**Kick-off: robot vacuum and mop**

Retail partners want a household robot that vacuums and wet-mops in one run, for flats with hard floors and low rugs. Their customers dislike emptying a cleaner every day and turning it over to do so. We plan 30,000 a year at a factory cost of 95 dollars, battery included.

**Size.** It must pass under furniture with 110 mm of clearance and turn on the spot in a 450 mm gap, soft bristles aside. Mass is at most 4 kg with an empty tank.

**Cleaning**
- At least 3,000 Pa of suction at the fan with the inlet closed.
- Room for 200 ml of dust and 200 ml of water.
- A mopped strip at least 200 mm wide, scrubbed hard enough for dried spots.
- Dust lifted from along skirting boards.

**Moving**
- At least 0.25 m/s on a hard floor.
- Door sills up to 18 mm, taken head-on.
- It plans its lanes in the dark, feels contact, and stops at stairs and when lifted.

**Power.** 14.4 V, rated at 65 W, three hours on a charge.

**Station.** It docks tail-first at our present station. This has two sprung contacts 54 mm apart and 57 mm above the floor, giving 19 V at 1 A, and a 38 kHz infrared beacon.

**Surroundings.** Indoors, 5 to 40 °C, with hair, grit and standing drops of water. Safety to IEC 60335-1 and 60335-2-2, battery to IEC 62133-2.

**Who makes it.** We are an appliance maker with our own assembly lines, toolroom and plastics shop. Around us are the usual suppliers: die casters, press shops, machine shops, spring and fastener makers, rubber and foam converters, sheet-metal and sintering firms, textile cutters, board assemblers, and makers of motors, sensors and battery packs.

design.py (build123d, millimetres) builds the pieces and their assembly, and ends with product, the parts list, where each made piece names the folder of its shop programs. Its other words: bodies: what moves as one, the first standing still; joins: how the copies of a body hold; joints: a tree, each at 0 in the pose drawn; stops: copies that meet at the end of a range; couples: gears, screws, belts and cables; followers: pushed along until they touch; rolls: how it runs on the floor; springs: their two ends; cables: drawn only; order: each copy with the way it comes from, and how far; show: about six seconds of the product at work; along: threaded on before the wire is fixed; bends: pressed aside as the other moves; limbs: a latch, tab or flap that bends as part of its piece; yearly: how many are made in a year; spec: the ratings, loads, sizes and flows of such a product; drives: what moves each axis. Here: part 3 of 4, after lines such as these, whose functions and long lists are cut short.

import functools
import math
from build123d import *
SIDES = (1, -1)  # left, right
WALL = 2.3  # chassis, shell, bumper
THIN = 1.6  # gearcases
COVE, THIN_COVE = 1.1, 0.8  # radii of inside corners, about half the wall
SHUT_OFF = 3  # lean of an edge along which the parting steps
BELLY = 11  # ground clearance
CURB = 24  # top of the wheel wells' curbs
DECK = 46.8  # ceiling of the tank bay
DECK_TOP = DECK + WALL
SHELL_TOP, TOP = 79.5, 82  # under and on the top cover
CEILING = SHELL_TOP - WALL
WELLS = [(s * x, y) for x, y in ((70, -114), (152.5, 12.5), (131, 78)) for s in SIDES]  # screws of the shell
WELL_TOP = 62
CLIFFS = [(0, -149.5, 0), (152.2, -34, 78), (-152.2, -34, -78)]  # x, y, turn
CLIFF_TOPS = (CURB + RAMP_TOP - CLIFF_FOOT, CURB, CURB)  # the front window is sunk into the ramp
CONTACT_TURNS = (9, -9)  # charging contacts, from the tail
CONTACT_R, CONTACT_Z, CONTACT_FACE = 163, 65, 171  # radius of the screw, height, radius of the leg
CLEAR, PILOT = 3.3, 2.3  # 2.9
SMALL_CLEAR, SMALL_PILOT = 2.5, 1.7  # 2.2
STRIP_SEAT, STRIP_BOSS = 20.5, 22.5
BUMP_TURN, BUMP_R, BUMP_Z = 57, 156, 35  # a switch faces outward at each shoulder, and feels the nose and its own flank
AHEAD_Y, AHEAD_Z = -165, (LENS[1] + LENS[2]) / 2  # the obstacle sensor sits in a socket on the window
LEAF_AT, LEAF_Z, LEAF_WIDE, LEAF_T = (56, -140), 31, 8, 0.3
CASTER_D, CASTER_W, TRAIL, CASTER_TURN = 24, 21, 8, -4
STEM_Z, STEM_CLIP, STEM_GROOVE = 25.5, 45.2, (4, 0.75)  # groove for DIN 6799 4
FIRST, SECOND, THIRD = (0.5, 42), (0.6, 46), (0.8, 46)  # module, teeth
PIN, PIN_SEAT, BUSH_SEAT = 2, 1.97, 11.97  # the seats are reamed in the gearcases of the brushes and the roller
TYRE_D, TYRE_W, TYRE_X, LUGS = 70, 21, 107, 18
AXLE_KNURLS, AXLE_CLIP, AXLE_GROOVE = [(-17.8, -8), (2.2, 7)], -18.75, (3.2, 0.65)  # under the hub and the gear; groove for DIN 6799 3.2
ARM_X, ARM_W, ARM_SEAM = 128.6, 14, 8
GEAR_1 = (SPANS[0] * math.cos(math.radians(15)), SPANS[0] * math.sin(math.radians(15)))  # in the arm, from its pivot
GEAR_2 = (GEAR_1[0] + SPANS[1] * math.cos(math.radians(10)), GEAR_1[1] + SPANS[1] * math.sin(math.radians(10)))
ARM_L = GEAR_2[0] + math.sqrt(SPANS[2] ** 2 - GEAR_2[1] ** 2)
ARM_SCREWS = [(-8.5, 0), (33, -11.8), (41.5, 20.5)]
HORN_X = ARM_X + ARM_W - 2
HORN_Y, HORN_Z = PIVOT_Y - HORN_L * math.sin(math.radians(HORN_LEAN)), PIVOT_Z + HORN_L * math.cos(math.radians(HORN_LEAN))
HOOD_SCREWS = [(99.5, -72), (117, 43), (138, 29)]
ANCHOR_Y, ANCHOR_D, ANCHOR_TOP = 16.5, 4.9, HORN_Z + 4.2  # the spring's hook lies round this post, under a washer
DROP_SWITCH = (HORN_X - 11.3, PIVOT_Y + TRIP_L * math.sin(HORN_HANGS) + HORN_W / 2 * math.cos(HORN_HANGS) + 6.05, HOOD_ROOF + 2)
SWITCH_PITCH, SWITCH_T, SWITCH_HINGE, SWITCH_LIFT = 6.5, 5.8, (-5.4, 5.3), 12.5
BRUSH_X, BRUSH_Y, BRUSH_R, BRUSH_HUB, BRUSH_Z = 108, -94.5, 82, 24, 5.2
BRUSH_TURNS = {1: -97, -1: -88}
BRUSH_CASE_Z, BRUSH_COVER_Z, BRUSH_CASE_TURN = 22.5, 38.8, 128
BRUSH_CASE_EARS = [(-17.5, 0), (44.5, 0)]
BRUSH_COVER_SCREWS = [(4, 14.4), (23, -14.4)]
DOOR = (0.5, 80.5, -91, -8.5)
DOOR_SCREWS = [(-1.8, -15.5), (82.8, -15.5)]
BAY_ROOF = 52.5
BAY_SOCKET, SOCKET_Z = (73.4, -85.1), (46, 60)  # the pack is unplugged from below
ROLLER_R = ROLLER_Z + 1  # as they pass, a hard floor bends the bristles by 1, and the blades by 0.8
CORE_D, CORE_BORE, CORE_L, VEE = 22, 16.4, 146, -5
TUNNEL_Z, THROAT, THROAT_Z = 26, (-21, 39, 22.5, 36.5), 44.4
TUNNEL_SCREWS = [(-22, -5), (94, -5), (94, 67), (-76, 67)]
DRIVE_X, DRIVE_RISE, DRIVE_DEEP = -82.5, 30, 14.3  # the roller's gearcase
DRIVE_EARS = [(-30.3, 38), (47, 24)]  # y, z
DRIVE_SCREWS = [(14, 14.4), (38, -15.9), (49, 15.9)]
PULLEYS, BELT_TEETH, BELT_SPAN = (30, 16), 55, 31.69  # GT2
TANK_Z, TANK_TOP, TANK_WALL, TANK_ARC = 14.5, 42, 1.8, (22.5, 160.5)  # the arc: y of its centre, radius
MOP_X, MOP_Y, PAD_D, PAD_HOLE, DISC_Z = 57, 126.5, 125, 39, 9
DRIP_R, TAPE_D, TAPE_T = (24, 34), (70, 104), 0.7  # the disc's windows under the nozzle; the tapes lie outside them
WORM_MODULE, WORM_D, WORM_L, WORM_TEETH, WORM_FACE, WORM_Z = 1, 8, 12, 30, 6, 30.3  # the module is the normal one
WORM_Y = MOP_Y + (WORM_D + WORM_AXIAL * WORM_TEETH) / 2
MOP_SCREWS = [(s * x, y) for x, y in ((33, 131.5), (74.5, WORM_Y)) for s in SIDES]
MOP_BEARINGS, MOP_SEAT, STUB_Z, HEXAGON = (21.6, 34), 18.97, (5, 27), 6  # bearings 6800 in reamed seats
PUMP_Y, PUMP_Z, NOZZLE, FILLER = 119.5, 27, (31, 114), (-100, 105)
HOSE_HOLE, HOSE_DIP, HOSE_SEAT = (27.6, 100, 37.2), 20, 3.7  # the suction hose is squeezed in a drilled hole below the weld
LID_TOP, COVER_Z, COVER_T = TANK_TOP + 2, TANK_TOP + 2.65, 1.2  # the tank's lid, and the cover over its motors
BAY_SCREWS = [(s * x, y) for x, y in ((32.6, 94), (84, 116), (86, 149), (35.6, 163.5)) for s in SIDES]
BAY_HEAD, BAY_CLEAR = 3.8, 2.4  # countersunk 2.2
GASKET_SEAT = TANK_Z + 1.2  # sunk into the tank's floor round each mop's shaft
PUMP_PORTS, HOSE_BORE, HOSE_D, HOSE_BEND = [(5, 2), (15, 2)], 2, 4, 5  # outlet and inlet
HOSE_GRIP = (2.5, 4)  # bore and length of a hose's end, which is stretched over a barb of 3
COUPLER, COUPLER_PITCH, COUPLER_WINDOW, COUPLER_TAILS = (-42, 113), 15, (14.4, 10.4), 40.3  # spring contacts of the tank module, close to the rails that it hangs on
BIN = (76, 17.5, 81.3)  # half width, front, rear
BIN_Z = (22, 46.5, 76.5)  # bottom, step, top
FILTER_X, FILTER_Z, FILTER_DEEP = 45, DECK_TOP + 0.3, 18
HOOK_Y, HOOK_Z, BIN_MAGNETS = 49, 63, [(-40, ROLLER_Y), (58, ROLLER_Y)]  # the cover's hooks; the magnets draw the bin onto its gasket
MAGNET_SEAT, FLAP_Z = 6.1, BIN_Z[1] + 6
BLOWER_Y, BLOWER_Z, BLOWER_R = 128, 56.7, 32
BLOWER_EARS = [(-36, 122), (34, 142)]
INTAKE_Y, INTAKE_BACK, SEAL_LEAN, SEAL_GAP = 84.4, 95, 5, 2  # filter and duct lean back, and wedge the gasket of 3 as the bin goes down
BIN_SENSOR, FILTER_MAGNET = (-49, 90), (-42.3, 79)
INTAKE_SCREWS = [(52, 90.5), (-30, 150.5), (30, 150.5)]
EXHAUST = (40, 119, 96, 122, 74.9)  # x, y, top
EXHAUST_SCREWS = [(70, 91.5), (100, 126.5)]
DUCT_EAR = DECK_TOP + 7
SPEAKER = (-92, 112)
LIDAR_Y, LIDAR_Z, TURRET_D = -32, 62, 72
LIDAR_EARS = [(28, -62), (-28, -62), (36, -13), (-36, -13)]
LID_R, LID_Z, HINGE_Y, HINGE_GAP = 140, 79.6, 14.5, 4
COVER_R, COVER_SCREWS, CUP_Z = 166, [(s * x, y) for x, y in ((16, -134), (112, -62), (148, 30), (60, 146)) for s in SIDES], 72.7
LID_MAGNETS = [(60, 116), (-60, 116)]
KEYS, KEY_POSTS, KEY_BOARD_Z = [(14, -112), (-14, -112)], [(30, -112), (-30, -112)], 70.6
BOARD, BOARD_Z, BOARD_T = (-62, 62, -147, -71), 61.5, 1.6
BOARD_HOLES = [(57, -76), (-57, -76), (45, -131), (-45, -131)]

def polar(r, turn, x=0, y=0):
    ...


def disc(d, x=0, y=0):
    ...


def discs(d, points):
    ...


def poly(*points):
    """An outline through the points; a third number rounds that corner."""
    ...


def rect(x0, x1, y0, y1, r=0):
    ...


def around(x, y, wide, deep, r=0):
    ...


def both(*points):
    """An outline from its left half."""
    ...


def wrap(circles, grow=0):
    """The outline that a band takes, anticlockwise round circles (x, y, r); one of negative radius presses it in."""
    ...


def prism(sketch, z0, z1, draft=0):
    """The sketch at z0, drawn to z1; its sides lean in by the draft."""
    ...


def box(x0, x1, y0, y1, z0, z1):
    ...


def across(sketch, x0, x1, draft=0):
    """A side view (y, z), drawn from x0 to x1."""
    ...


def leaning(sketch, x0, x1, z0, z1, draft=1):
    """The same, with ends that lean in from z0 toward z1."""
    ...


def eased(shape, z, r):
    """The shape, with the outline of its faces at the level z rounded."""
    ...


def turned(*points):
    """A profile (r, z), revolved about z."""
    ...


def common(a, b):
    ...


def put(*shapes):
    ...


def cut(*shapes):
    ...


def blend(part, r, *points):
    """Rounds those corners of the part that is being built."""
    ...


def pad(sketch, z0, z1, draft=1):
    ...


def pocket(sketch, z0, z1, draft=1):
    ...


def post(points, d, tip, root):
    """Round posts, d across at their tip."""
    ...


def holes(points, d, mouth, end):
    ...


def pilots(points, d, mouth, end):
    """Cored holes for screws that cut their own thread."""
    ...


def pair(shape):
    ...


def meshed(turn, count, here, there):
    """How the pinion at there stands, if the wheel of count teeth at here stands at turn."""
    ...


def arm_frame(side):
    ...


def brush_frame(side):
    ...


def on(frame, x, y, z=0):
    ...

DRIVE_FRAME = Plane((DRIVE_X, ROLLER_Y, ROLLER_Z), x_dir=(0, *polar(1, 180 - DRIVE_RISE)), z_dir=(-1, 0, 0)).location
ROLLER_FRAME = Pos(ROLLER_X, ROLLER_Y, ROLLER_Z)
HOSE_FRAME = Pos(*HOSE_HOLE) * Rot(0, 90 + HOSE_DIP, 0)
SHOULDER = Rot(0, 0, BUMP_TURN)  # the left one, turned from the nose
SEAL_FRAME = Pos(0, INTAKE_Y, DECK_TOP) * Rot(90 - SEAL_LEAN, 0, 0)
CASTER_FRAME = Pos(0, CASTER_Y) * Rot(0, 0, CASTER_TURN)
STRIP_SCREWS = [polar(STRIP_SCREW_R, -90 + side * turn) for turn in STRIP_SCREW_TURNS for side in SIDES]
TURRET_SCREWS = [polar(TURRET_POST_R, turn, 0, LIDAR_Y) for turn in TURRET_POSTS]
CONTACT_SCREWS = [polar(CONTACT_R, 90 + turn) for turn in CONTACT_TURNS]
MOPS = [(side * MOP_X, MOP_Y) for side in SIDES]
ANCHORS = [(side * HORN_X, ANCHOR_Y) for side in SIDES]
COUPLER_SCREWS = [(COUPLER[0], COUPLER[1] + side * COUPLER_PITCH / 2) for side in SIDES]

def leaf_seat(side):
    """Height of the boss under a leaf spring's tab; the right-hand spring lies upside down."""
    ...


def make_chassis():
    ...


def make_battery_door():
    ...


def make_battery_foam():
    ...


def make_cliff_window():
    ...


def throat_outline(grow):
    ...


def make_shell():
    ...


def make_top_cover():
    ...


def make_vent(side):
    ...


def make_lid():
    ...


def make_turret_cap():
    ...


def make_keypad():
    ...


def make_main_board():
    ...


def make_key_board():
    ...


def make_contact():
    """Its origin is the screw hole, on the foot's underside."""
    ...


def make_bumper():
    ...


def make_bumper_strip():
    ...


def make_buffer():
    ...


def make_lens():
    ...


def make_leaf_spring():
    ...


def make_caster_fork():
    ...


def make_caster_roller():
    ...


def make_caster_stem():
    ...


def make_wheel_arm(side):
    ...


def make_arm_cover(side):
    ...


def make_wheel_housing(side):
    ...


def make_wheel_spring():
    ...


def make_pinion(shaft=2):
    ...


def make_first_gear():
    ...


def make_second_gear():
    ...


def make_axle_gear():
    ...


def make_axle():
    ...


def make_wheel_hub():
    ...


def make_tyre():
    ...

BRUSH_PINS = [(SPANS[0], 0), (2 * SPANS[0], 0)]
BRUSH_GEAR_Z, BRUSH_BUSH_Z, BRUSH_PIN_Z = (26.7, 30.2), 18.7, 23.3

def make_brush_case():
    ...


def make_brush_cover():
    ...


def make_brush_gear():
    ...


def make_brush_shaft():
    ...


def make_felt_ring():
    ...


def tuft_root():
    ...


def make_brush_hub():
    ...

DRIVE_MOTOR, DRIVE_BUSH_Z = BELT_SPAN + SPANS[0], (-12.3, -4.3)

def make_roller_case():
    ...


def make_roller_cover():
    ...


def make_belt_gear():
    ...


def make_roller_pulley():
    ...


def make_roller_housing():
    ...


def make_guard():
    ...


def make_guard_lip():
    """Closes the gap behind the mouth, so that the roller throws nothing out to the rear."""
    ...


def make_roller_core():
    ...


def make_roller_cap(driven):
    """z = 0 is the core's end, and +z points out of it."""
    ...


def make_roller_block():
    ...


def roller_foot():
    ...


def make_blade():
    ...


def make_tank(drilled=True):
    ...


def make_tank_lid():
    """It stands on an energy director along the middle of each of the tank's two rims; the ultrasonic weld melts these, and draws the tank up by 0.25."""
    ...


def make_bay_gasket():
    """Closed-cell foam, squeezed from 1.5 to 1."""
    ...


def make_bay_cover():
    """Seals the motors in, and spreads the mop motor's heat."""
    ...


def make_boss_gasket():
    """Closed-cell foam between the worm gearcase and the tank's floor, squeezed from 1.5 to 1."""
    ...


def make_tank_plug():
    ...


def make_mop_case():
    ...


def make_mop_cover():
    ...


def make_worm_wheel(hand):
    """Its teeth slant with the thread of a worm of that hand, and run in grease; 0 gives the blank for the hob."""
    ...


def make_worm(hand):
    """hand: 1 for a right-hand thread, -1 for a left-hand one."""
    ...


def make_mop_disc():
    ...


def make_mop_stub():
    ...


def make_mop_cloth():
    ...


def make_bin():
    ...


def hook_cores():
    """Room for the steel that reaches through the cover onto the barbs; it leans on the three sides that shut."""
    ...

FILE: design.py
def make_bin_cover():
    half, front, rear = BIN
    top = BIN_Z[2]
    lip = lambda inset: rect(-half + inset, half - inset, front + inset, rear - inset, 1.2)
    with BuildPart() as cover:
        pad(rect(-half, half, front, rear, 3), top, top + 1.8, 0)
        pad((lip(1.95) - lip(3.4)) - rect(-FILTER_X - 4, FILTER_X + 4, rear - 8, rear), top, top - 4, 0.5)
        pad(pair(rect(half - 1, half + 2.3, HOOK_Y - 10, HOOK_Y + 10)), top, top + 1.8, 0)
        pad(pair(rect(half + 0.9, half + 2.3, HOOK_Y - 10, HOOK_Y + 10)), top, HOOK_Z - 3.5, 0.5)
        barb = poly((half + 1.3, HOOK_Z - 0.1), (half + 0.05, HOOK_Z - 0.1), (half + 0.05, HOOK_Z - 0.7), (half + 1.3, HOOK_Z - 3.5))
        put(*pair(Plane.XZ.location * prism(barb, -HOOK_Y - 4.5, -HOOK_Y + 4.5)))
        cut(*hook_cores())
        grips = [around(0, y, 44, 13.5, 5) for y in (38, 54)]
        put(eased(prism(around(0, 46, 47.6, 33.1, 6.8), top, top - 8, 1), top - 8, THIN_COVE + 1.8))
        blend(cover.part, THIN_COVE, (23.8, 46, top), (0, front + 3.4, top))
        cut(eased(prism(grips, top + 1.8, top - 6.2, 1), top - 6.2, THIN_COVE))  # the web between these is the handle
    return cover.part


def make_flap():
    x0, x1, y0, y1 = THROAT
    with BuildPart() as flap:
        pad(rect(x0 - 1.5, x1 + 1.5, y0 - 2.8, y1 + 1.5, 1.5), FLAP_Z, FLAP_Z + 0.5, 0)
    return flap.part


def make_throat_gasket():
    with BuildPart() as gasket:
        pad(throat_outline(3.2) - rect(*THROAT, 2), 0, 3, 0)
    return gasket.part


def make_filter_gasket():
    with BuildPart() as gasket:
        pad(rect(-FILTER_X - 0.5, FILTER_X + 0.5, 0, 27.4, 2) - rect(-FILTER_X + 4, FILTER_X - 4, 4.5, 23.2, 2), 0, 3, 0)
    return gasket.part


def seal_y(z):
    """The intake duct's leaning face."""
    return INTAKE_Y + (z - DECK_TOP) * math.tan(math.radians(SEAL_LEAN))


def intake_mouth():
    """A window, with a sill and a lintel behind the gasket."""
    return Plane.XZ.location * prism(rect(-FILTER_X + 4.3, FILTER_X - 4.3, DECK_TOP + 4.6, DECK_TOP + 23), -INTAKE_Y - 5, 40 - INTAKE_Y, -0.6)


def make_intake():
    def room(inset):
        back, top, half = INTAKE_BACK - inset, BIN_Z[2] - inset, FILTER_X + 1.2 - inset
        plan = both((FILTER_X - 7 - inset, back - 3), (FILTER_X - 7 - inset, back), (23 - inset, BLOWER_Y + 8)) + disc(50 - 2 * inset, 0, BLOWER_Y)
        tower = poly((INTAKE_Y + inset, DECK_TOP), (seal_y(top) + inset, top), (back - 0.3, top), (back, DECK_TOP))
        tower, tunnel = leaning(tower, -half, half, DECK_TOP, CEILING).solid(), prism(plan, DECK_TOP, BLOWER_Z - inset, 1)
        if inset:
            return eased(tunnel, BLOWER_Z - inset, THIN_COVE) + tower.fillet(THIN_COVE, [edge for edge in tower.edges() if edge.center().Z > DECK_TOP + 1])
        nook = poly((back - 1, BLOWER_Z - 1), (back + 2, BLOWER_Z - 1), (back + 2, BLOWER_Z), (back - 0.3 * (BLOWER_Z - DECK_TOP) / (top - DECK_TOP), BLOWER_Z, THIN_COVE), (back - 0.3, top), (back - 1, top))
        return tunnel + tower + common(across(nook, -half, half), prism(plan, DECK_TOP, top, 1))
    with BuildPart() as duct:
        put(room(0), prism([wrap([(x, y, 5.4), (0.55 * x, y + 0.45 * (BLOWER_Y - y) * (y > 100), 4)]) for x, y in INTAKE_SCREWS], DECK_TOP, DECK_TOP + 1.8))
        put(prism(discs(10, INTAKE_SCREWS), DECK_TOP, DUCT_EAR + 2, 1), post(BLOWER_EARS, 5.6, BLOWER_Z + 4, DECK_TOP), prism([wrap([(x, y, 1), (0.6 * x, y, 1)]) for x, y in BLOWER_EARS], DECK_TOP, BLOWER_Z - 1, 1))
        cut(room(1.8), intake_mouth(), holes([(0, BLOWER_Y)], 28, BLOWER_Z - 2, BLOWER_Z), prism(discs(6.6, INTAKE_SCREWS), DECK_TOP, DUCT_EAR, 1))
        cut(holes(INTAKE_SCREWS, CLEAR, DUCT_EAR, DUCT_EAR + 2), pilots(BLOWER_EARS, PILOT, BLOWER_Z + 4, DECK_TOP + 1.5))
    return duct.part


def exhaust_room(inset):
    """The duct's outside, or its bore; both end on the same leaning faces."""
    x0, x1, y0, y1, top = EXHAUST
    r, draft = THIN_COVE + 1.8 - inset, (top - inset - DECK_TOP) * math.tan(math.radians(0.5))
    return leaning(poly((y0 + inset, DECK_TOP), (y1 - inset, DECK_TOP), (y1 - inset - draft, top - inset, r), (y0 + inset + draft, top - inset, r)), x0, x1, DECK_TOP, CEILING, SHUT_OFF)


def make_exhaust():
    with BuildPart() as duct:
        put(exhaust_room(0), prism(discs(10, EXHAUST_SCREWS), DECK_TOP, DUCT_EAR + 2, 1))
        cut(exhaust_room(1.8), prism(discs(6.6, EXHAUST_SCREWS), DECK_TOP, DUCT_EAR, 1), holes(EXHAUST_SCREWS, CLEAR, DUCT_EAR, DUCT_EAR + 2))
    return duct.part

def make_silencer():
    with BuildPart() as foam:
        pad(rect(-11.6, 11.6, 0, EXHAUST[4] - 1.6 - DECK_TOP, 1), 0, 10, 0)
    return foam.part


# Bought parts
def make_screw(d, length, head, high, pointed=True):
    """Pan head with a cross recess."""
    tip = (0.1 * d, 0.8 * d) if pointed else (0.38 * d, 0.12 * d)
    with BuildPart() as screw:
        put(turned((0, -length), (tip[0], -length), (d / 2, tip[1] - length), (d / 2, 0), (head / 2, 0), (head / 2, high, 0.45 * high), (0, high)))
        pocket(around(0, 0, 0.56 * head, 0.14 * head) + around(0, 0, 0.14 * head, 0.56 * head), high, 0.35 * high, 0)
    return screw.part


def make_sunk_screw(d, length, head):
    """Countersunk head with a cross recess; its origin is the middle of the head's top."""
    with BuildPart() as screw:
        put(turned((0, -length), (0.1 * d, -length), (d / 2, 0.8 * d - length), (d / 2, (d - head) / 2), (head / 2, 0), (0, 0)))
        pocket(around(0, 0, 0.5 * head, 0.14 * head) + around(0, 0, 0.14 * head, 0.5 * head), 0, -0.9, 0)
    return screw.part


def make_thermal_pad():
    with BuildPart() as sheet:
        pad(around(0, 0, 40, 10), 0, -0.5, 0)
    return sheet.part


def make_dowel(d, length):
    with BuildPart() as dowel:
        pad(disc(d), 0, length, 0)
        chamfer(dowel.edges().filter_by(GeomType.CIRCLE), d / 10)
    return dowel.part


def make_ring(bore, outside, length):
    """Bushes, bearing rings, seals and tapes."""
    with BuildPart() as ring:
        pad(disc(outside) - disc(bore), 0, length, 0)
    return ring.part


def make_magnet(d, high):
    with BuildPart() as magnet:
        pad(disc(d), 0, high, 0)
    return magnet.part


def make_e_clip(groove, outside, thick):
    with BuildPart() as clip:
        pad(disc(outside) - disc(groove) - poly((0, -0.42 * groove), (outside, -0.55 * groove), (outside, 0.55 * groove), (0, 0.42 * groove)), 0, thick, 0)
    return clip.part


def make_motor(d, length, boss, shaft, pitch, thread, encoder=False):
    """A brushed motor's can; its front lies on z = 0, and its screws on y."""
    with BuildPart() as motor:
        put(turned((0, 1.5), (boss / 2, 1.5), (boss / 2, 0), (d / 2, 0, 0.9), (d / 2, 2.5 - length), (d / 2 - 0.5, 2.5 - length), (d / 2 - 0.5, -length), (3, -length), (3, -length - 1.2), (0, -length - 1.2)))
        pad([around(0, side * d / 3, 2.4, 0.4) for side in SIDES], -length, -length - 2.5, 0)
        if encoder:
            pad(disc(d - 1), -length - 1.2, -length - 2.4, 0)
            pad([around(8.6, 0, 3, 4), around(-8.6, 0, 4.5, 11)], -length - 2.4, -length - 6, 0)  # Hall sensor and socket
        cut(holes([(0, 0)], shaft + 0.06, 2, -length - 3), holes([(0, pitch / 2), (0, -pitch / 2)], thread, 0, -3))
    return motor.part


def make_rotor(shaft, front, length, encoder=False):
    with BuildPart() as rotor:
        pad(disc(shaft), front, -length - (5.5 if encoder else 1), 0)
        if encoder:
            pad(disc(11), -length - 3, -length - 5.5, 0)  # eight-pole magnet
    return rotor.part


def make_mop_motor():
    with BuildPart() as motor:
        put(turned((1.53, -26), (5, -26), (5, -23.5), (13.85, -23.5, 0.9), (13.85, 23.5, 0.9), (5, 23.5), (5, 26), (1.53, 26)))
        cut(*[prism([around(0, side * 13.5, 30, 4) for side in SIDES], end * 21.5, end * 24) for end in SIDES])
        pad([around(-11.5, side * 8.5, 2, 0.5) for side in SIDES], -23.5, -20.5, 0)  # solder tags
    return motor.part


def make_switch_case():
    with BuildPart() as case:
        pad(rect(-6.4, 6.4, -1.5, 5, 0.4) - discs(2.1, [(side * SWITCH_PITCH / 2, 0) for side in SIDES]), 0, SWITCH_T, 0)
        pad([around(x, -3.2, 0.5, 3.6) for x in (-5.08, 0, 5.08)], 2.3, 3.5, 0)
        pocket([around(-1.5, 3.7, 2.5, 2.8), disc(1.3, *SWITCH_HINGE)], 1.2, 4.6, 0)
    return case.part


def make_switch_lever():
    """Its origin is its hinge."""
    with BuildPart() as lever:
        pad(disc(1.2) + rect(0, 10.8, -0.15, 0.15) + rect(3.1, 4.7, -1.9, 0), 1.3, 4.5, 0)
    return lever.part


def make_ir_sensor():
    """Emitter and receiver on a small board; it looks along -z, and a black wall between them reaches to the window."""
    with BuildPart() as sensor:
        pad(around(0, 0, 23.4, 3.4, 0.4), 1.2, -6, 0)
        pad(discs(3, [(-5, 0), (5, 0)]), -6, -9, 0)
        pad(around(0, 0, 4, 3.4), -6, -9.3, 0)
        pad(around(0, 0, 8, 3.2), 1.2, 6, 0)
    return sensor.part


def make_station_receiver():
    """Two receivers; the wall between them shades the one that is turned away from the station's beacon."""
    with BuildPart() as receiver:
        pad(around(0, 0, 23.4, 3.4, 0.4), 1.2, -2, 0)
        pad([around(side * 3.4, 0, 5, 3.2) for side in SIDES], -2, -4, 0)
        pad(around(0, 0, 1, 3.4), -2, -9.3, 0)
        pad(around(0, 0, 10, 3.2), 1.2, 6, 0)
    return receiver.part


def make_bin_sensor():
    """It feels the magnet in the filter's frame: nothing runs without bin and filter."""
    with BuildPart() as sensor:
        pad(around(0, 0, 5, 8, 0.4), 0, 5, 0)
        pad(around(0, 0, 4.4, 7), 5, 10, 0)
    return sensor.part


def make_battery():
    """Eight 18650 cells along y, sleeved, with their protection board at the front."""
    with BuildPart() as pack:
        put(Plane.XZ.location * prism(rect(-30, 30, 3, 34.2) + discs(18.8, [(18.4 * (k - 1.5), 9.4 + 18.4 * j) for k in range(4) for j in range(2)]), -33, 33))
        put(box(-28, 28, -36, -33, 6, 31))
    return pack.part


def make_pack_socket():
    low, top = SOCKET_Z
    with BuildPart() as socket:
        put(box(-4.5, 4.5, -2.5, 2.5, low, top), box(-5.5, 5.5, -3.5, 3.5, BAY_ROOF + WALL, BAY_ROOF + WALL + 1.2))
        for side in SIDES:  # sprung ears
            cut(across(poly((side * 1.3, low + 1), (side * 1.9, low + 1), (side * 1.9, BAY_ROOF - 0.1), (side * 3, BAY_ROOF - 0.1), (side * 3, BAY_ROOF + 0.5), (side * 1.3, BAY_ROOF + 0.5)), -5, 5))
            put(across(poly((side * 2.4, BAY_ROOF - 2.5), (side * 3.1, BAY_ROOF - 0.1), (side * 2.4, BAY_ROOF - 0.1)), -2, 2))
        pocket(around(0, 0, 7.6, 1.6), low, low + 6, 0)
    return socket.part


def make_pack_plug():
    with BuildPart() as plug:
        pad(around(0, 0, 9, 4.4), SOCKET_Z[0], SOCKET_Z[0] - 7, 0)
        pad(around(0, 0, 7.64, 1.64), SOCKET_Z[0], SOCKET_Z[0] + 5.5, 0)
    return plug.part


def make_lidar_base():
    ears = [(x, y - LIDAR_Y) for x, y in LIDAR_EARS]
    with BuildPart() as base:
        pad(disc(68) + wrap([(20, -2, 14), (47, -4, 13)]), 0, 14.5, 0)
        pad(disc(24.4, 47, -4), 0, -5, 0)  # its motor
        pad([wrap([(x, y, 4), (0.7 * x, 0.7 * y, 4)]) for x, y in ears], 0, 2.4, 0)
        cut(holes(ears, CLEAR, 0, 3), holes([(0, 0)], 30.1, 14.5, 6))
    return base.part


def make_lidar_head():
    with BuildPart() as head:
        put(turned((0, 6), (15, 6), (15, 15), (27, 15), (27, 34, 2), (0, 34)))
        cut(Plane.XZ.location * prism([disc(5, -10, 27.5), disc(7, 8, 27.5)], 21, 30))  # laser and lens
    return head.part


def make_blower():
    ears, (_, _, y0, y1, _) = [(x, y - BLOWER_Y) for x, y in BLOWER_EARS], EXHAUST
    with BuildPart() as blower:
        put(eased(prism(disc(2 * BLOWER_R) + rect(0, EXHAUST[0] + 3, y0 + 2.2 - BLOWER_Y, y1 - 2.2 - BLOWER_Y), 0, 16), 16, THIN_COVE))
        put(prism(disc(32), 16, 20), prism(around(-16, 4, 12, 14), 16, 19), prism([wrap([(x, y, 3.8), (0.8 * x, 0.8 * y, 3.8)]) for x, y in ears], 4, 6.4))
        pocket(disc(2 * BLOWER_R - 3) + rect(0, EXHAUST[0] + 4, y0 + 3.7 - BLOWER_Y, y1 - 3.7 - BLOWER_Y), 1.5, 14.5, 0)
        cut(holes([(0, 0)], 27, 0, 2), holes([(0, 0)], 3.06, 14, 19), holes(ears, CLEAR, 3, 7))
    return blower.part


def make_impeller():
    with BuildPart() as impeller:
        put(prism(disc(54), 12, 13.5), prism(disc(54) - disc(26), 2.2, 3.2), prism(disc(3), 13, 19), prism(disc(12), 13, 8, 30))
        pad([Rot(0, 0, 40 * k) * poly((13.5, 0), (20, 5), (23.8, 12), (23, 12.3), (19.3, 5.5), (13.2, 0.8)) for k in range(9)], 3, 12.5, 0)
    return impeller.part


def make_filter():
    """30 pleats give 160 cm2 of paper."""
    half, top, rear = FILTER_X - 0.3, BIN_Z[2], BIN[2]
    pleats = [(-40.5 + 1.35 * k, rear - 3.5 - 14 * (k % 2)) for k in range(61)]
    flange = poly((rear + 0.1, FILTER_Z), (seal_y(FILTER_Z) - SEAL_GAP, FILTER_Z), (seal_y(top) - SEAL_GAP, top), (rear + 0.1, top))
    with BuildPart() as cartridge:
        put(leaning(rect(rear - FILTER_DEEP, rear + 0.5, FILTER_Z, top), 0.2 - half, half - 0.2, FILTER_Z, TOP, -SHUT_OFF))
        put(box(-half - 3, half + 3, rear - 5, rear - 2.2, FILTER_Z, top), across(flange, -half - 2, half + 2))
        cut(box(-40, 40, rear - FILTER_DEEP - 1, rear + 5, FILTER_Z + 4, top - 4))
        pad(poly(*pleats, *[(x, y + 3.5) for x, y in reversed(pleats)]), FILTER_Z + 3, top - 3, 0)
        pocket(disc(3.1, *FILTER_MAGNET), FILTER_Z, FILTER_Z + 8.5, 0)
    return cartridge.part


def make_speaker():
    with BuildPart() as speaker:
        put(turned((0, 0), (6.75, 0), (6.75, 1.8), (11, 1.8), (14, 3.6), (14, 5), (12, 5), (5, 3.4), (0, 4.2)))
    return speaker.part


def make_pump():
    with BuildPart() as pump:
        put(across(disc(15.5), -20, 0), across(around(0, 0, 16, 16, 3), 0, 19), Plane.XZ.location * prism(discs(3, PUMP_PORTS), 8, 13))
        put(Plane.XZ.location * prism(disc(7, *PUMP_PORTS[0]), 8, 9))  # the sprung outlet valve holds 500 mm of water, so the tank can't siphon out
        cut(Plane.XZ.location * prism(discs(1.6, PUMP_PORTS), 4, 13), across(disc(4, -4, 2), 3, 17))  # valve chamber
    return pump.part


def make_hose(*corners, barbs=2):
    with BuildPart() as hose:
        with BuildLine():
            FilletPolyline(*corners, radius=HOSE_BEND)
        with BuildSketch(Plane(corners[0], z_dir=Vector(corners[1]) - Vector(corners[0]))):
            Circle(HOSE_D / 2)
            Circle(HOSE_BORE / 2, mode=Mode.SUBTRACT)
        sweep()
        for end, toward in (corners[:2], corners[:-3:-1])[:barbs]:
            cut(Plane(end, z_dir=Vector(toward) - Vector(end)).location * prism(disc(HOSE_GRIP[0]), 0, HOSE_GRIP[1]))
    return hose.part


def make_tee():
    with BuildPart() as tee:
        put(Plane.XZ.location * prism(disc(2.9), -6, 0), across(disc(3), -6, 6))
        cut(Plane.XZ.location * prism(disc(1.4), -6, 0), across(disc(1.5), -6, 6))
    return tee.part


def make_coupler_pads():
    """Its flange is bonded under the cover, and ramps lift the blades onto its pads."""
    top = DECK - 0.2
    with BuildPart() as pads:
        put(prism(around(0, 0, 14, 8, 0.5), COUPLER_TAILS - 1, COVER_Z), prism(around(0, 0, 19, 15, 1), COVER_Z - 1.2, COVER_Z))
        put(common(prism(around(0, 0, 14, 10, 1), COVER_Z, top), across(poly((-5, COVER_Z), (-5, top - 0.9), (-2.5, top), (2.5, top), (5, top - 0.9), (5, COVER_Z)), -8, 8)))
    return pads.part


def make_coupler_springs():
    with BuildPart() as springs:
        ears = [(0, side * COUPLER_PITCH / 2) for side in SIDES]
        put(box(-7, 7, -4, 4, DECK, DECK_TOP + 5), prism([around(3 * k - 4.5, 0, 1.4, 4) for k in range(4)], DECK, DECK - 0.2))  # the blades, pressed in by 0.6
        pad(wrap([(*ear, 2.5) for ear in ears]) - discs(SMALL_CLEAR, ears), DECK_TOP + 3, DECK_TOP + 5, 0)
    return springs.part


def belt_point(s, h):
    """The point that lies s along the belt, clockwise from the top of the large pulley, and h outside its pitch line."""
    r1, r2 = (count / math.pi for count in PULLEYS)
    a = math.asin((r1 - r2) / BELT_SPAN)
    run, small = BELT_SPAN * math.cos(a), r2 * (math.pi - 2 * a)
    if s < run:
        return (r1 + h) * math.sin(a) + s * math.cos(a), (r1 + h) * math.cos(a) - s * math.sin(a)
    if s < run + small:
        return polar(r2 + h, math.degrees(math.pi / 2 - a - (s - run) / r2), BELT_SPAN)
    if s < 2 * run + small:
        return BELT_SPAN + (r2 + h) * math.sin(a) - (s - run - small) * math.cos(a), -(r2 + h) * math.cos(a) - (s - run - small) * math.sin(a)
    return polar(r1 + h, math.degrees(a - math.pi / 2 - (s - 2 * run - small) / r1))


def belt_turn(tooth, x):
    """How the pulley at x stands, with that tooth of the belt in a groove."""
    px, py = belt_point(2 * tooth + 1, 0)
    return math.degrees(math.atan2(py, px - x))


def make_belt():
    tooth = [(-0.66, 0), (-0.48, 0.47), (-0.22, 0.7), (0.22, 0.7), (0.48, 0.47), (0.66, 0)]
    with BuildPart() as belt:
        pad(wrap([(0, 0, PULLEYS[0] / math.pi), (BELT_SPAN, 0, PULLEYS[1] / math.pi)], 0.38) - poly(*[belt_point(2 * k + 1 + s, -0.25 - h) for k in range(BELT_TEETH) for s, h in tooth]), 7.3, 13.3, 0)
    return belt.part


def make_tuft():
    start, run = 32, BRUSH_R - 32
    with BuildPart() as tuft:
        put(tuft_root())
        for count, spread, z, tip in ((9, 8.4, BRUSH_Z - 0.9, 0.1), (8, 7.4, BRUSH_Z + 0.1, 0.6)):
            ends = [spread * (2 * k / (count - 1) - 1) for k in range(count)]
            comb = [p for k, y in enumerate(ends) for p in ((run - k % 3, y - 0.55), (run - k % 3, y + 0.55), (0.3 * run, 0.3 * (y + spread / (count - 1)) + 0.09 * y))][:-1]
            put(Pos(start, 0, z) * Rot(0, math.degrees(math.asin((z - tip) / run)), 0) * prism(poly((0, -1.6), *comb, (0, 1.6)), 0, 0.7))
    return tuft.part


def make_bristles():
    with BuildPart() as strip:
        put(roller_foot())
        for side in SIDES:
            spots = [(side * x, VEE * (4 * x / CORE_L - 1)) for x in range(5, 70, 3)]
            put(*[Pos(x, 0, 0) * Rot(-math.degrees(math.asin(y / (CORE_D / 2 - 0.6))), 0, 0) * prism(disc(2.7), ROLLER_R - 0.05, CORE_D / 2 - 0.6, 3) for x, y in spots])
    return strip.part


def make_chenille():
    """A ring of chenille cloth: rows of noodles under it, and a fringe, as 4 N on each mop flatten them."""
    top = DISC_Z - 3.4
    noodle = lambda r, length: turned((0, 0), (r, 0), (r, length - 0.9), (r / 2, length), (0, length))
    short, long = noodle(1.55, 5.6), noodle(1.2, 12.5)
    with BuildPart() as pile:
        pad(disc(108) - disc(PAD_HOLE), top, top - 2.6, 0)
        for row, r in enumerate((21.3, 26.5, 31.7, 36.9, 42.1, 47.3)):
            count = round(2 * math.pi * r / 4.7)
            put(*[Rot(0, 0, 360 * (k + row / 2) / count) * Pos(r + 0.5 * math.sin(5 * k), 0, top - 1.9) * Rot(0, 0, 22 * math.sin(2.4 * k + row)) * Rot(0, 120, 0) * short for k in range(count)])
        put(*[Rot(0, 0, 360 * k / 64) * Pos(PAD_D / 2 - 12 + 0.9 * math.sin(3.7 * k), 0, top - 2) * Rot(0, 0, 7 * math.sin(2.1 * k)) * Rot(0, 101, 0) * long for k in range(64)])
    return pile.part


# Where everything stands
OVER = Rot(180, 0, 0)
ALONG_X = Rot(0, 90, 0)


def wheel_train(side):
    """Places of the axle, the second gear, the first gear and the motor's pinion."""
    axes, turns = [(ARM_L, 0), (GEAR_2[0], side * GEAR_2[1]), (GEAR_1[0], side * GEAR_1[1]), (0, 0)], [0]
    for (_, count), here, there in zip((THIRD, SECOND, FIRST), axes, axes[1:]):
        turns.append(meshed(turns[-1], count, here, there))
    return [arm_frame(side) * Pos(*axis) * Rot(0, 0, turn) for axis, turn in zip(axes, turns)]


def brush_train(side):
    """Places of the shaft, the lower gear, the upper gear and the motor's pinion."""
    axes, turns = [(0, 0), *BRUSH_PINS, BRUSH_PINS[0]], [BRUSH_TURNS[side] + 90 + side * (BRUSH_CASE_TURN - 90)]
    for here, there in zip(axes, axes[1:]):
        turns.append(meshed(turns[-1], FIRST[1], here, there))
    return [brush_frame(side) * Pos(*axis, z) * Rot(0, 0, turn) for axis, z, turn in zip(axes, (0, *BRUSH_GEAR_Z, 33.6), turns)]


WHEELS, BRUSHES = [wheel_train(side) for side in SIDES], [brush_train(side) for side in SIDES]
BRUSH_MOTORS = [brush_frame(side) * Pos(*BRUSH_PINS[0], BRUSH_COVER_Z + THIN) * OVER for side in SIDES]
ROLLER_TOOTH = 53
ROLLER_PULLEY = DRIVE_FRAME * Rot(0, 0, belt_turn(ROLLER_TOOTH, 0))
BELT_GEAR = DRIVE_FRAME * Pos(BELT_SPAN, 0) * Rot(0, 0, belt_turn(19, BELT_SPAN))
ROLLER_MOTOR = DRIVE_FRAME * Pos(DRIVE_MOTOR, 0)
ROLLER_PINION = ROLLER_MOTOR * Pos(0, 0, 2.2) * Rot(0, 0, meshed(belt_turn(19, BELT_SPAN), FIRST[1], (0, 0), (1, 0)))
ROLLER_SET = ROLLER_FRAME * Rot((180 - DRIVE_RISE - belt_turn(ROLLER_TOOTH, 0)) % 90, 0, 0)  # square to its pulley
ROLLER_END = ROLLER_FRAME * Pos(CORE_L / 2, 0, 0) * ALONG_X
CASTER_AXLE = CASTER_FRAME * Pos(0, TRAIL, CASTER_D / 2) * ALONG_X
WORM_AXIS = Pos(0, WORM_Y, WORM_Z) * ALONG_X
MOP_PLACES = [Pos(*mop) for mop in MOPS]
WINDOWS = [Pos(x, y, top) * Rot(0, 0, turn) for (x, y, turn), top in zip(CLIFFS, CLIFF_TOPS)] + [Pos(0, 163, DECK_TOP + 3) * Rot(90, 0, 0)]  # cliffs, station
SENSORS = WINDOWS[:3] + [Pos(0, AHEAD_Y, AHEAD_Z) * Rot(-90, 0, 0)]
SWITCHES = [SHOULDER * Pos(0, -BUMP_R, BUMP_Z) * Rot(0, 0, 180), SHOULDER.inverse() * Pos(0, -BUMP_R, BUMP_Z + SWITCH_T) * OVER,
            Pos(*DROP_SWITCH) * Pos(0, 0, SWITCH_T) * OVER, Pos(-DROP_SWITCH[0], *DROP_SWITCH[1:]) * Rot(0, 0, 180)]  # bumper, wheel drop
LEVERS = [place * Pos(*SWITCH_HINGE) * Rot(0, 0, SWITCH_LIFT) for place in SWITCHES]
LEAVES = [Pos(*LEAF_AT, LEAF_Z), Pos(-LEAF_AT[0], LEAF_AT[1], LEAF_Z + LEAF_WIDE) * Rot(0, 180, 0)]
TEE = Pos(PUMP_PORTS[0][0], PUMP_Y - 20, PUMP_Z + 2) * Rot(0, 45, 0)
INLET, PICKUP = (PUMP_PORTS[1][0], PUMP_Y - 9, PUMP_Z + 2), (44, HOSE_HOLE[1], TANK_Z + TANK_WALL + 1.2)
SLANT = [on(HOSE_FRAME, 0, 0, (x - HOSE_HOLE[0]) / math.cos(math.radians(HOSE_DIP))) for x in (INLET[0] + 1, PICKUP[0])]  # the suction hose's run through the wall
PACK = Pos((DOOR[0] + DOOR[1]) / 2, -48.5, BELLY + 2)


def down(points, z, frame=Pos()):
    """Screws that are driven down the frame's z."""
    return [frame * Pos(x, y, z) for x, y in points]


def up(points, z, frame=Pos()):
    return [frame * Pos(x, y, z) * OVER for x, y in points]


SCREWS = {  # 2.9 x 9.5
    "left housing": down(HOOD_SCREWS, CURB + 2), "right housing": down([(-x, y) for x, y in HOOD_SCREWS], CURB + 2),
    "left brush": down(BRUSH_CASE_EARS, BRUSH_CASE_Z + 9, brush_frame(1)), "right brush": down(BRUSH_CASE_EARS, BRUSH_CASE_Z + 9, brush_frame(-1)),
    "roller drive": [Pos(DRIVE_X - 5, y, z + 2.4) for y, z in DRIVE_EARS], "roller housing": down(TUNNEL_SCREWS, TUNNEL_Z + 2),
    "intake": down(INTAKE_SCREWS, DUCT_EAR + 2), "blower": down(BLOWER_EARS, BLOWER_Z + 6.4), "exhaust": down(EXHAUST_SCREWS, DUCT_EAR + 2),
    "contacts": down(CONTACT_SCREWS, CONTACT_Z + 0.5), "board": down(BOARD_HOLES, BOARD_Z + BOARD_T), "lidar": down(LIDAR_EARS, LIDAR_Z + 2.4),
    "shell": up(WELLS, WELL_TOP - WALL), "door": up(DOOR_SCREWS, 13.6)}
SMALL_SCREWS = {  # 2.2 x 6.5
    "leaves": [Pos(side * LEAF_AT[0], LEAF_AT[1], leaf_seat(side) + LEAF_T) for side in SIDES], "anchors": down(ANCHORS, ANCHOR_TOP + 0.5), "coupler": down(COUPLER_SCREWS, DECK_TOP + 5),
    "left brush": down(BRUSH_COVER_SCREWS, BRUSH_COVER_Z + THIN, brush_frame(1)), "right brush": down(BRUSH_COVER_SCREWS, BRUSH_COVER_Z + THIN, brush_frame(-1)),
    "roller drive": down(DRIVE_SCREWS, DRIVE_DEEP + THIN, DRIVE_FRAME), "keys": up(KEY_POSTS, KEY_BOARD_Z),
    "cover": up(COVER_SCREWS, CUP_Z), "strip": up(STRIP_SCREWS, STRIP_SEAT)}
LONG_SCREWS = {  # 2.2 x 9.5
    "left arm": down(ARM_SCREWS, 11.5, arm_frame(1)), "right arm": down([(x, -y) for x, y in ARM_SCREWS], 11.5, arm_frame(-1)), "turret": up(TURRET_SCREWS, SHELL_TOP)}
SWITCH_SCREWS = [Pos(side * x, y, z) for x, y, z in (on(SWITCHES[0], SWITCH_PITCH / 2, 0, SWITCH_T), on(SWITCHES[2], -SWITCH_PITCH / 2, 0)) for side in SIDES]
MOTOR_SCREWS = {  # M2 x 4, with a nylon locking patch
    "left arm": down([(0, 8.5), (0, -8.5)], THIN, arm_frame(1)), "right arm": down([(0, 8.5), (0, -8.5)], THIN, arm_frame(-1)),
    "left brush": down([(0, 8.5), (0, -8.5)], THIN, BRUSH_MOTORS[0]), "right brush": down([(0, 8.5), (0, -8.5)], THIN, BRUSH_MOTORS[1])}


def placed(piece, *places):
    """Copies of a piece, at places or at lists of places."""
    return [place * piece for group in places for place in (group if isinstance(group, list) else [group])]


if __name__ == "__main__":
    assembly = Compound(children=[
        Pos() * make_chassis(),  # Chassis-1
        Pos() * make_shell(),  # Upper shell-1
        Pos() * make_vent(1),  # Left vent-1
        Pos() * make_vent(-1),  # Right vent-1
        Pos() * make_lid(),  # Lid-1
        Pos() * make_top_cover(),  # Top cover-1
        *placed(make_magnet(6, 1.5), down(LID_MAGNETS, LID_Z), down(LID_MAGNETS, LID_Z - 1.6)),  # Lid magnet
        Pos(0, LIDAR_Y) * make_turret_cap(),  # Turret cap-1
        Pos(0, LIDAR_Y, LIDAR_Z) * make_lidar_base(),  # Lidar base-1
        Pos(0, LIDAR_Y, LIDAR_Z) * make_lidar_head(),  # Lidar head-1
        Pos() * make_keypad(),  # Keypad-1
        Pos(0, 0, KEY_BOARD_Z) * make_key_board(),  # Key board-1
        Pos(0, 0, BOARD_Z) * make_main_board(),  # Main board-1
        Pos(*SPEAKER, DECK_TOP) * make_speaker(),  # Speaker-1
        *placed(make_contact(), [Rot(0, 0, turn) * Pos(0, CONTACT_R, CONTACT_Z) for turn in CONTACT_TURNS]),  # Charging contact
        PACK * make_battery(),  # Battery-1
        PACK * Pos(0, 0, BAY_ROOF - BELLY - 5) * make_battery_foam(),  # Battery foam-1
        Pos(*BAY_SOCKET) * make_pack_socket(),  # Pack socket-1
        Pos(*BAY_SOCKET) * make_pack_plug(),  # Pack plug-1
        Pos() * make_battery_door(),  # Battery door-1
        *placed(make_cliff_window(), WINDOWS),  # Sensor window
        *placed(make_ir_sensor(), SENSORS),  # Infrared sensor
        WINDOWS[3] * make_station_receiver(),  # Station receiver-1
        Pos(*BIN_SENSOR, DECK_TOP) * make_bin_sensor(),  # Bin sensor-1
        *placed(make_switch_case(), SWITCHES),  # Microswitch
        *placed(make_switch_lever(), LEVERS),  # Microswitch lever
        Pos() * make_bumper(),  # Bumper-1
        Pos() * make_bumper_strip(),  # Bumper strip-1
        Pos() * make_buffer(),  # Bumper buffer-1
        Pos() * make_lens(),  # Bumper window-1
        *placed(make_leaf_spring(), LEAVES),  # Leaf spring
        CASTER_FRAME * make_caster_fork(),  # Caster fork-1
        CASTER_FRAME * Pos(0, 0, STEM_Z) * make_caster_stem(),  # Caster stem-1
        CASTER_FRAME * Pos(0, 0, STEM_CLIP) * make_e_clip(4, 9, 0.7),  # Stem clip-1
        CASTER_AXLE * make_caster_roller(),  # Caster roller-1
        CASTER_AXLE * Pos(0, 0, -14) * make_dowel(3, 28),  # Caster pin-1
        Pos() * make_wheel_housing(1),  # Left wheel housing-1
        Pos() * make_wheel_housing(-1),  # Right wheel housing-1
        arm_frame(1) * make_wheel_arm(1),  # Left wheel arm-1
        arm_frame(-1) * make_wheel_arm(-1),  # Right wheel arm-1
        arm_frame(1) * make_arm_cover(1),  # Left arm cover-1
        arm_frame(-1) * make_arm_cover(-1),  # Right arm cover-1
        *placed(make_wheel_spring(), [Pos(side * HORN_X, HORN_Y + 4, HORN_Z) * Rot(-90, 0, 0) for side in SIDES]),  # Wheel spring
        *placed(make_ring(3.2, 7, 0.5), down(ANCHORS, ANCHOR_TOP)),  # Anchor washer
        *placed(make_motor(24.4, 30.8, 6.4, 2, 17, 2, encoder=True), [arm_frame(side) for side in SIDES]),  # Wheel motor
        *placed(make_rotor(2, 7, 30.8, encoder=True), [arm_frame(side) for side in SIDES]),  # Wheel rotor
        *placed(make_pinion(), [train[3] * Pos(0, 0, 2.2) for train in WHEELS], [train[3] for train in BRUSHES]),  # Pinion
        *placed(make_first_gear(), [train[2] for train in WHEELS]),  # First gear
        *placed(make_second_gear(), [train[1] for train in WHEELS]),  # Second gear
        *placed(make_dowel(PIN, 14), *[train[1:3] for train in WHEELS]),  # Arm pin
        *placed(make_axle_gear(), [train[0] for train in WHEELS]),  # Axle gear
        *placed(make_axle(), [train[0] for train in WHEELS]),  # Axle
        *placed(make_ring(5, 9, 5), [train[0] * Pos(0, 0, z) for train in WHEELS for z in (-3.2, 7.4)]),  # Axle bush
        *placed(make_wheel_hub(), [train[0] * Pos(0, 0, TYRE_X - ARM_X) for train in WHEELS]),  # Wheel hub
        *placed(make_tyre(), [train[0] * Pos(0, 0, TYRE_X - ARM_X) for train in WHEELS]),  # Tyre
        *placed(make_e_clip(3.2, 7, 0.6), [train[0] * Pos(0, 0, AXLE_CLIP) for train in WHEELS]),  # Axle clip
        *placed(make_brush_case(), [brush_frame(side) for side in SIDES]),  # Brush gearcase
        *placed(make_brush_cover(), [brush_frame(side) for side in SIDES]),  # Brush gear cover
        *placed(make_motor(24.4, 18.5, 6.4, 2, 17, 2), BRUSH_MOTORS),  # Brush motor
        *placed(make_rotor(2, 6.8, 18.5), BRUSH_MOTORS),  # Brush rotor
        *placed(make_brush_gear(), [train[1] for train in BRUSHES]),  # Lower brush gear
        *placed(make_brush_gear(), [train[2] for train in BRUSHES]),  # Upper brush gear
        *placed(make_dowel(PIN, 10), [brush_frame(side) * Pos(*BRUSH_PINS[0], BRUSH_PIN_Z) for side in SIDES]),  # Short pin
        *placed(make_dowel(PIN, 16), [brush_frame(side) * Pos(*BRUSH_PINS[1], BRUSH_PIN_Z) for side in SIDES], BELT_GEAR),  # Long pin
        *placed(make_brush_shaft(), [train[0] for train in BRUSHES]),  # Brush shaft
        *placed(make_ring(8, 12, 8), [train[0] * Pos(0, 0, BRUSH_BUSH_Z) for train in BRUSHES], DRIVE_FRAME * Pos(0, 0, DRIVE_BUSH_Z[0])),  # Shaft bush
        *placed(make_felt_ring(), [train[0] for train in BRUSHES]),  # Felt ring
        *placed(make_brush_hub(), [train[0] for train in BRUSHES]),  # Side brush hub
        *placed(make_tuft(), [train[0] * Rot(0, 0, 120 * k) for train in BRUSHES for k in range(3)]),  # Side brush tuft
        Pos() * make_roller_housing(),  # Roller housing-1
        Pos() * make_guard(),  # Roller guard-1
        Pos() * make_guard_lip(),  # Guard lip-1
        DRIVE_FRAME * make_roller_case(),  # Roller gearcase-1
        DRIVE_FRAME * make_roller_cover(),  # Roller gear cover-1
        ROLLER_MOTOR * make_motor(27.7, 37.8, 10, 2.3, 16, 2.5),  # Roller motor-1
        ROLLER_MOTOR * make_rotor(2.3, 8, 37.8),  # Roller rotor-1
        ROLLER_PINION * make_pinion(2.3),  # Roller pinion-1
        BELT_GEAR * make_belt_gear(),  # Belt gear-1
        DRIVE_FRAME * make_belt(),  # Belt-1
        ROLLER_PULLEY * make_roller_pulley(),  # Roller pulley-1
        ROLLER_SET * make_roller_core(),  # Roller core-1
        ROLLER_SET * Pos(-CORE_L / 2, 0, 0) * Rot(0, -90, 0) * make_roller_cap(True),  # Roller drive cap-1
        ROLLER_SET * Pos(CORE_L / 2, 0, 0) * ALONG_X * make_roller_cap(False),  # Roller end cap-1
        ROLLER_END * Pos(0, 0, -6) * make_dowel(3, 20),  # Roller pin-1
        ROLLER_END * Pos(0, 0, 6.5) * make_roller_block(),  # Roller bearing block-1
        ROLLER_END * Pos(0, 0, 6.5) * make_ring(3.04, 6, 6),  # Roller bush-1
        *placed(make_blade(), [ROLLER_SET * Rot(turn, 0, 0) for turn in (90, 270)]),  # Roller blade
        *placed(make_bristles(), [ROLLER_SET * Rot(turn, 0, 0) for turn in (0, 180)]),  # Bristle strip
        Pos() * make_bin(),  # Dust bin-1

        *placed(make_magnet(6, 1.5), down(BIN_MAGNETS, BIN_Z[1]), down(BIN_MAGNETS, BIN_Z[1] - 1.5)),  # Bin magnet
        Pos() * make_bin_cover(),  # Bin cover-1
        Pos() * make_flap(),  # Bin flap-1
        Pos() * make_filter(),  # Filter-1
        Pos(*FILTER_MAGNET, FILTER_Z + 0.5) * make_magnet(3, 8),  # Filter magnet-1
        Pos(0, 0, THROAT_Z) * make_throat_gasket(),  # Throat gasket-1
        SEAL_FRAME * make_filter_gasket(),  # Filter gasket-1
        Pos() * make_intake(),  # Intake duct-1
        Pos(0, BLOWER_Y, BLOWER_Z) * make_blower(),  # Blower-1
        Pos(0, BLOWER_Y, BLOWER_Z) * make_impeller(),  # Blower impeller-1
        Pos() * make_exhaust(),  # Exhaust duct-1
        Pos(EXHAUST[1] - 12, (EXHAUST[2] + EXHAUST[3]) / 2, DECK_TOP) * Rot(0, 0, 90) * Rot(90, 0, 0) * make_silencer(),  # Silencer foam-1
        Pos() * make_tank(),  # Water tank-1
        Pos() * make_tank_lid(),  # Tank lid-1
        Pos(*FILLER, LID_TOP) * make_tank_plug(),  # Tank plug-1
        Pos(0, 0, COVER_Z - 1) * make_bay_gasket(),  # Bay gasket-1
        Pos(0, 0, COVER_Z) * make_bay_cover(),  # Bay cover-1
        Pos(0, WORM_Y, COVER_Z) * make_thermal_pad(),  # Thermal pad-1
        *placed(make_boss_gasket(), down(MOPS, GASKET_SEAT)),  # Boss gasket
        Pos(0, PUMP_Y, PUMP_Z) * make_pump(),  # Pump-1
        TEE * make_tee(),  # Hose tee-1
        TEE * Rot(-90, 0, 0) * Pos(0, 0, 3) * make_ring(HOSE_GRIP[0], HOSE_D, 2 * HOSE_GRIP[1]),  # Outlet hose-1
        Pos() * make_hose(INLET, (INLET[0], HOSE_HOLE[1], INLET[2]), *SLANT, PICKUP, barbs=1),  # Suction hose-1
        Pos() * make_hose(on(TEE, 3, 0), on(TEE, 13.5, 0), (25, 107, 31), (*NOZZLE, 32), (*NOZZLE, 17)),  # Left hose-1
        Pos() * make_hose(on(TEE, -3, 0), on(TEE, -12.5, 0), (-20, 106, 38), (-NOZZLE[0], NOZZLE[1], 36), (-NOZZLE[0], NOZZLE[1], 17)),  # Right hose-1
        Pos(*COUPLER) * make_coupler_pads(),  # Coupler pads-1
        Pos(*COUPLER) * make_coupler_springs(),  # Coupler springs-1
        Pos() * make_mop_case(),  # Mop gearcase-1
        Pos() * make_mop_cover(),  # Mop gear cover-1
        WORM_AXIS * make_mop_motor(),  # Mop motor-1
        WORM_AXIS * Pos(0, 0, -68.4) * make_dowel(3, 136.8),  # Mop rotor-1
        WORM_AXIS * Pos(0, 0, MOP_X) * Rot(0, 0, 90) * make_worm(1),  # Right-hand worm-1
        WORM_AXIS * Pos(0, 0, -MOP_X) * Rot(0, 0, 90) * make_worm(-1),  # Left-hand worm-1
        *placed(make_ring(3.04, 6, 4), [WORM_AXIS * Pos(0, 0, z) for z in (64.6, -68.6)]),  # Worm bush
        MOP_PLACES[0] * make_worm_wheel(1),  # Worm wheel-1
        MOP_PLACES[1] * make_worm_wheel(-1),  # Left-hand worm wheel-1
        *placed(make_ring(10, 12.9, 5), [mop * Pos(0, 0, z) for mop in MOP_PLACES for z in MOP_BEARINGS]),  # Bearing inner ring
        *placed(make_ring(13, 19, 5), [mop * Pos(0, 0, z) for mop in MOP_PLACES for z in MOP_BEARINGS]),  # Bearing outer ring
        *placed(make_ring(9.3, 16, 3.9), down(MOPS, MOP_BEARINGS[0] - 4)),  # Lip seal
        *placed(make_magnet(7, 3), down(MOPS, STUB_Z[1])),  # Mop magnet
        *placed(make_mop_stub(), MOP_PLACES),  # Mop stub
        *placed(make_mop_disc(), MOP_PLACES),  # Mop disc
        *placed(make_ring(*TAPE_D, TAPE_T), down(MOPS, DISC_Z - TAPE_T)),  # Hook tape
        *placed(make_ring(*TAPE_D, TAPE_T), down(MOPS, DISC_Z - 2 * TAPE_T)),  # Loop tape
        *placed(make_mop_cloth(), MOP_PLACES),  # Mop cloth
        *placed(make_chenille(), [mop * Rot(0, 0, turn) for mop, turn in zip(MOP_PLACES, (0, 2.8))]),  # Mop chenille
        *placed(make_screw(2.9, 9.5, 5.5, 2.4), *SCREWS.values()),  # Screw
        *placed(make_screw(2.2, 6.5, 4.2, 1.8), *SMALL_SCREWS.values()),  # Small screw
        *placed(make_screw(2.2, 9.5, 4.2, 1.8), *LONG_SCREWS.values()),  # Long screw
        *placed(make_screw(2.9, 13, 5.5, 2.4), down(MOP_SCREWS, WORM_Z + 2)),  # Mop drive screw
        *placed(make_sunk_screw(2.2, 6.5, BAY_HEAD), down(BAY_SCREWS, COVER_Z + COVER_T)),  # Bay screw
        *placed(make_screw(2, 10, 3.8, 1.6), SWITCH_SCREWS),  # Switch screw
        *placed(make_screw(2, 4, 4, 1.6, pointed=False), *MOTOR_SCREWS.values()),  # Motor screw
        *placed(make_screw(2.5, 4, 5, 2.1, pointed=False), down([(0, 8), (0, -8)], THIN, ROLLER_MOTOR)),  # Roller motor screw
    ])


# The product
def made(name, material, finish, **more):
    return {name: {"folder": name.lower().replace(" ", "_").replace("-", "_"), "material": material, "finish": finish, **more}}


def bought(name, sold_as, material=None, finish=None, grams=None, **more):
    return {name: {"bought": sold_as, **({"material": material, "finish": finish, "grams": grams} if material else {}), **more}}


def tapped(d, pitch, apart):
    return [{"male": False, "d": d, "pitch": pitch, "from": [0, side * apart / 2, 0], "to": [0, side * apart / 2, -3]} for side in SIDES]


def copies(piece, *numbers):
    return [f"{piece}-{n}" for n in numbers]


def screws(piece, table, group):
    first = 1 + sum(len(table[key]) for key in list(table)[:list(table).index(group)])
    return copies(piece, *range(first, first + len(table[group])))


big = functools.partial(screws, "Screw", SCREWS)
small = functools.partial(screws, "Small screw", SMALL_SCREWS)
long = functools.partial(screws, "Long screw", LONG_SCREWS)
machine = functools.partial(screws, "Motor screw", MOTOR_SCREWS)
HANDS = [(1, 1, "left"), (2, -1, "right")]  # number of the copy, side, name
X, Y, Z = (1, 0, 0), (0, 1, 0), (0, 0, 1)
FRONT, BELOW = (0, -1, 0), (0, 0, -1)
BLACK, WHITE, GREY, NATURAL, BLUE = "#1b1b1d plastic", "white plastic", "#3a3a3d plastic", "#ece8dc plastic", "#35586f plastic"
WHEEL_MOTOR = "brushed DC motor 370 with Hall encoder and knurled shaft, 14.4 V, 4500 rpm, 6.5 mN m, stall 1.6 A"
BRUSH_MOTOR = "brushed DC motor 320 with knurled shaft, 14.4 V, 6500 rpm, 1.3 mN m, stall 0.5 A"
ROLLER_MOTOR_NAME = "brushed DC motor 385 with knurled shaft, 14.4 V 8 W, 7500 rpm, 10 mN m, stall 3 A"
MOP_MOTOR = "twin-shaft brushed DC motor 395, 14.4 V 10 W, 5400 rpm, 17 mN m, stall 4 A"
BLOWER = "brushless motor with driver and centrifugal blower, 14.4 V 30 W, 26000 rpm, 3500 Pa"  # 74 m/s at the tips, and a pressure number of 0.55
LIDAR = "360 degree laser distance sensor with motor, 5 V 2 W"
SWITCH = "lever microswitch 12.8 x 5.8 with two holes for M2, 1 A"
TAPE = "hook-and-loop tape, die-cut ring 104 x 70"

pieces = {
    **made("Chassis", "ABS", BLACK), **made("Upper shell", "ABS", WHITE), **made("Left vent", "ABS", GREY), **made("Right vent", "ABS", GREY),
    **made("Lid", "ABS", WHITE), **made("Top cover", "ABS", WHITE), **made("Turret cap", "ABS", WHITE),
    **made("Keypad", "silicone", "light grey rubber"), **made("Key board", "FR4", "green"), **made("Main board", "FR4", "green"),
    **made("Charging contact", "phosphor bronze", "gold"), **made("Battery foam", "foam", "black foam"), **made("Battery door", "ABS V0", "#242426 plastic"),
    **made("Sensor window", "PC", "#33383a plastic"), **made("Bumper", "ABS", WHITE), **made("Bumper strip", "ABS", BLACK),
    **made("Bumper buffer", "rubber NBR", "black rubber"), **made("Bumper window", "PC", "#14100f plastic"), **made("Leaf spring", "stainless spring steel 301", "stainless steel", flexible=True),
    **made("Caster fork", "acetal (POM)", BLACK), **made("Caster roller", "PA6", BLACK), **made("Caster stem", "stainless steel 304", "stainless steel"),
    **made("Left wheel housing", "ABS", BLACK), **made("Right wheel housing", "ABS", BLACK), **made("Left wheel arm", "ABS", BLACK), **made("Right wheel arm", "ABS", BLACK),
    **made("Left arm cover", "ABS", BLACK), **made("Right arm cover", "ABS", BLACK), **made("Wheel spring", "spring steel", "steel"),
    **made("Pinion", "acetal (POM)", NATURAL), **made("First gear", "PA6", NATURAL), **made("Second gear", "acetal (POM)", NATURAL), **made("Axle gear", "PA6", NATURAL),
    **made("Axle", "stainless steel 304", "stainless steel"), **made("Wheel hub", "PA6", BLACK), **made("Tyre", "TPU", "#232326 rubber"),
    **made("Brush gearcase", "ABS", BLACK), **made("Brush gear cover", "acetal (POM)", BLACK), **made("Lower brush gear", "acetal (POM)", NATURAL), **made("Upper brush gear", "PA6", NATURAL),
    **made("Brush shaft", "PA6", NATURAL), **made("Felt ring", "felt", "grey felt"), **made("Side brush hub", "TPU", "#39393b rubber"),
    **made("Roller housing", "ABS", BLACK), **made("Roller guard", "ABS", "#202022 plastic"), **made("Roller gearcase", "ABS", BLACK), **made("Roller gear cover", "PA6", BLACK),
    **made("Roller pinion", "acetal (POM)", NATURAL), **made("Belt gear", "PA6", NATURAL), **made("Roller pulley", "acetal (POM)", NATURAL),
    **made("Roller core", "ABS", BLACK), **made("Roller drive cap", "ABS", BLACK), **made("Roller end cap", "ABS", BLACK), **made("Roller bearing block", "acetal (POM)", GREY),
    **made("Roller blade", "rubber NBR", "#2b2b2b rubber"), **made("Dust bin", "ABS", "clear"), **made("Bin cover", "ABS", "clear"), **made("Bin flap", "rubber NBR", "black rubber"),
    **made("Throat gasket", "foam", "black foam"), **made("Filter gasket", "foam", "black foam"), **made("Intake duct", "ABS", BLACK), **made("Exhaust duct", "ABS", BLACK),
    **made("Silencer foam", "foam", "black foam"), **made("Water tank", "ABS", BLUE), **made("Tank lid", "ABS", BLUE), **made("Tank plug", "silicone", "grey rubber"),
    **made("Bay cover", "aluminium 5052-H32", "aluminium"), **made("Bay gasket", "foam", "black foam"), **made("Boss gasket", "foam", "black foam"),
    **made("Guard lip", "rubber NBR", "#2b2b2b rubber"), **made("Mop gearcase", "ABS", GREY), **made("Mop gear cover", "ABS", GREY),
    **made("Right-hand worm", "brass C360", "brass"), **made("Left-hand worm", "brass C360", "brass"), **made("Worm wheel", "acetal (POM)", NATURAL), **made("Left-hand worm wheel", "acetal (POM)", NATURAL),
    **made("Mop stub", "stainless steel 420", "stainless steel"), **made("Mop disc", "ABS", "#101010 plastic"), **made("Mop cloth", "fabric", "white fabric"),
    **bought("Wheel motor", WHEEL_MOTOR, "steel", "zinc steel", 52, threads=tapped(2, 0.4, 17)), **bought("Wheel rotor", WHEEL_MOTOR, "steel", "steel", 3),
    **bought("Brush motor", BRUSH_MOTOR, "steel", "zinc steel", 29.4, threads=tapped(2, 0.4, 17)), **bought("Brush rotor", BRUSH_MOTOR, "steel", "steel", 0.6),
    **bought("Roller motor", ROLLER_MOTOR_NAME, "steel", "zinc steel", 75, threads=tapped(2.5, 0.45, 16)), **bought("Roller rotor", ROLLER_MOTOR_NAME, "steel", "steel", 2),
    **bought("Mop motor", MOP_MOTOR, "steel", "zinc steel", 104), **bought("Mop rotor", MOP_MOTOR, "steel", "steel", 8),
    **bought("Blower", BLOWER, "PBT-GF30", BLACK, 105), **bought("Blower impeller", BLOWER, "PBT-GF30", GREY, 15),
    **bought("Lidar base", LIDAR, "ABS", BLACK, 120), **bought("Lidar head", LIDAR, "ABS", BLACK, 50),
    **bought("Battery", "lithium-ion battery pack 4S2P, 14.4 V 6000 mAh, with protection board and thermistor", "steel", "#2a62c9 plastic", 410),
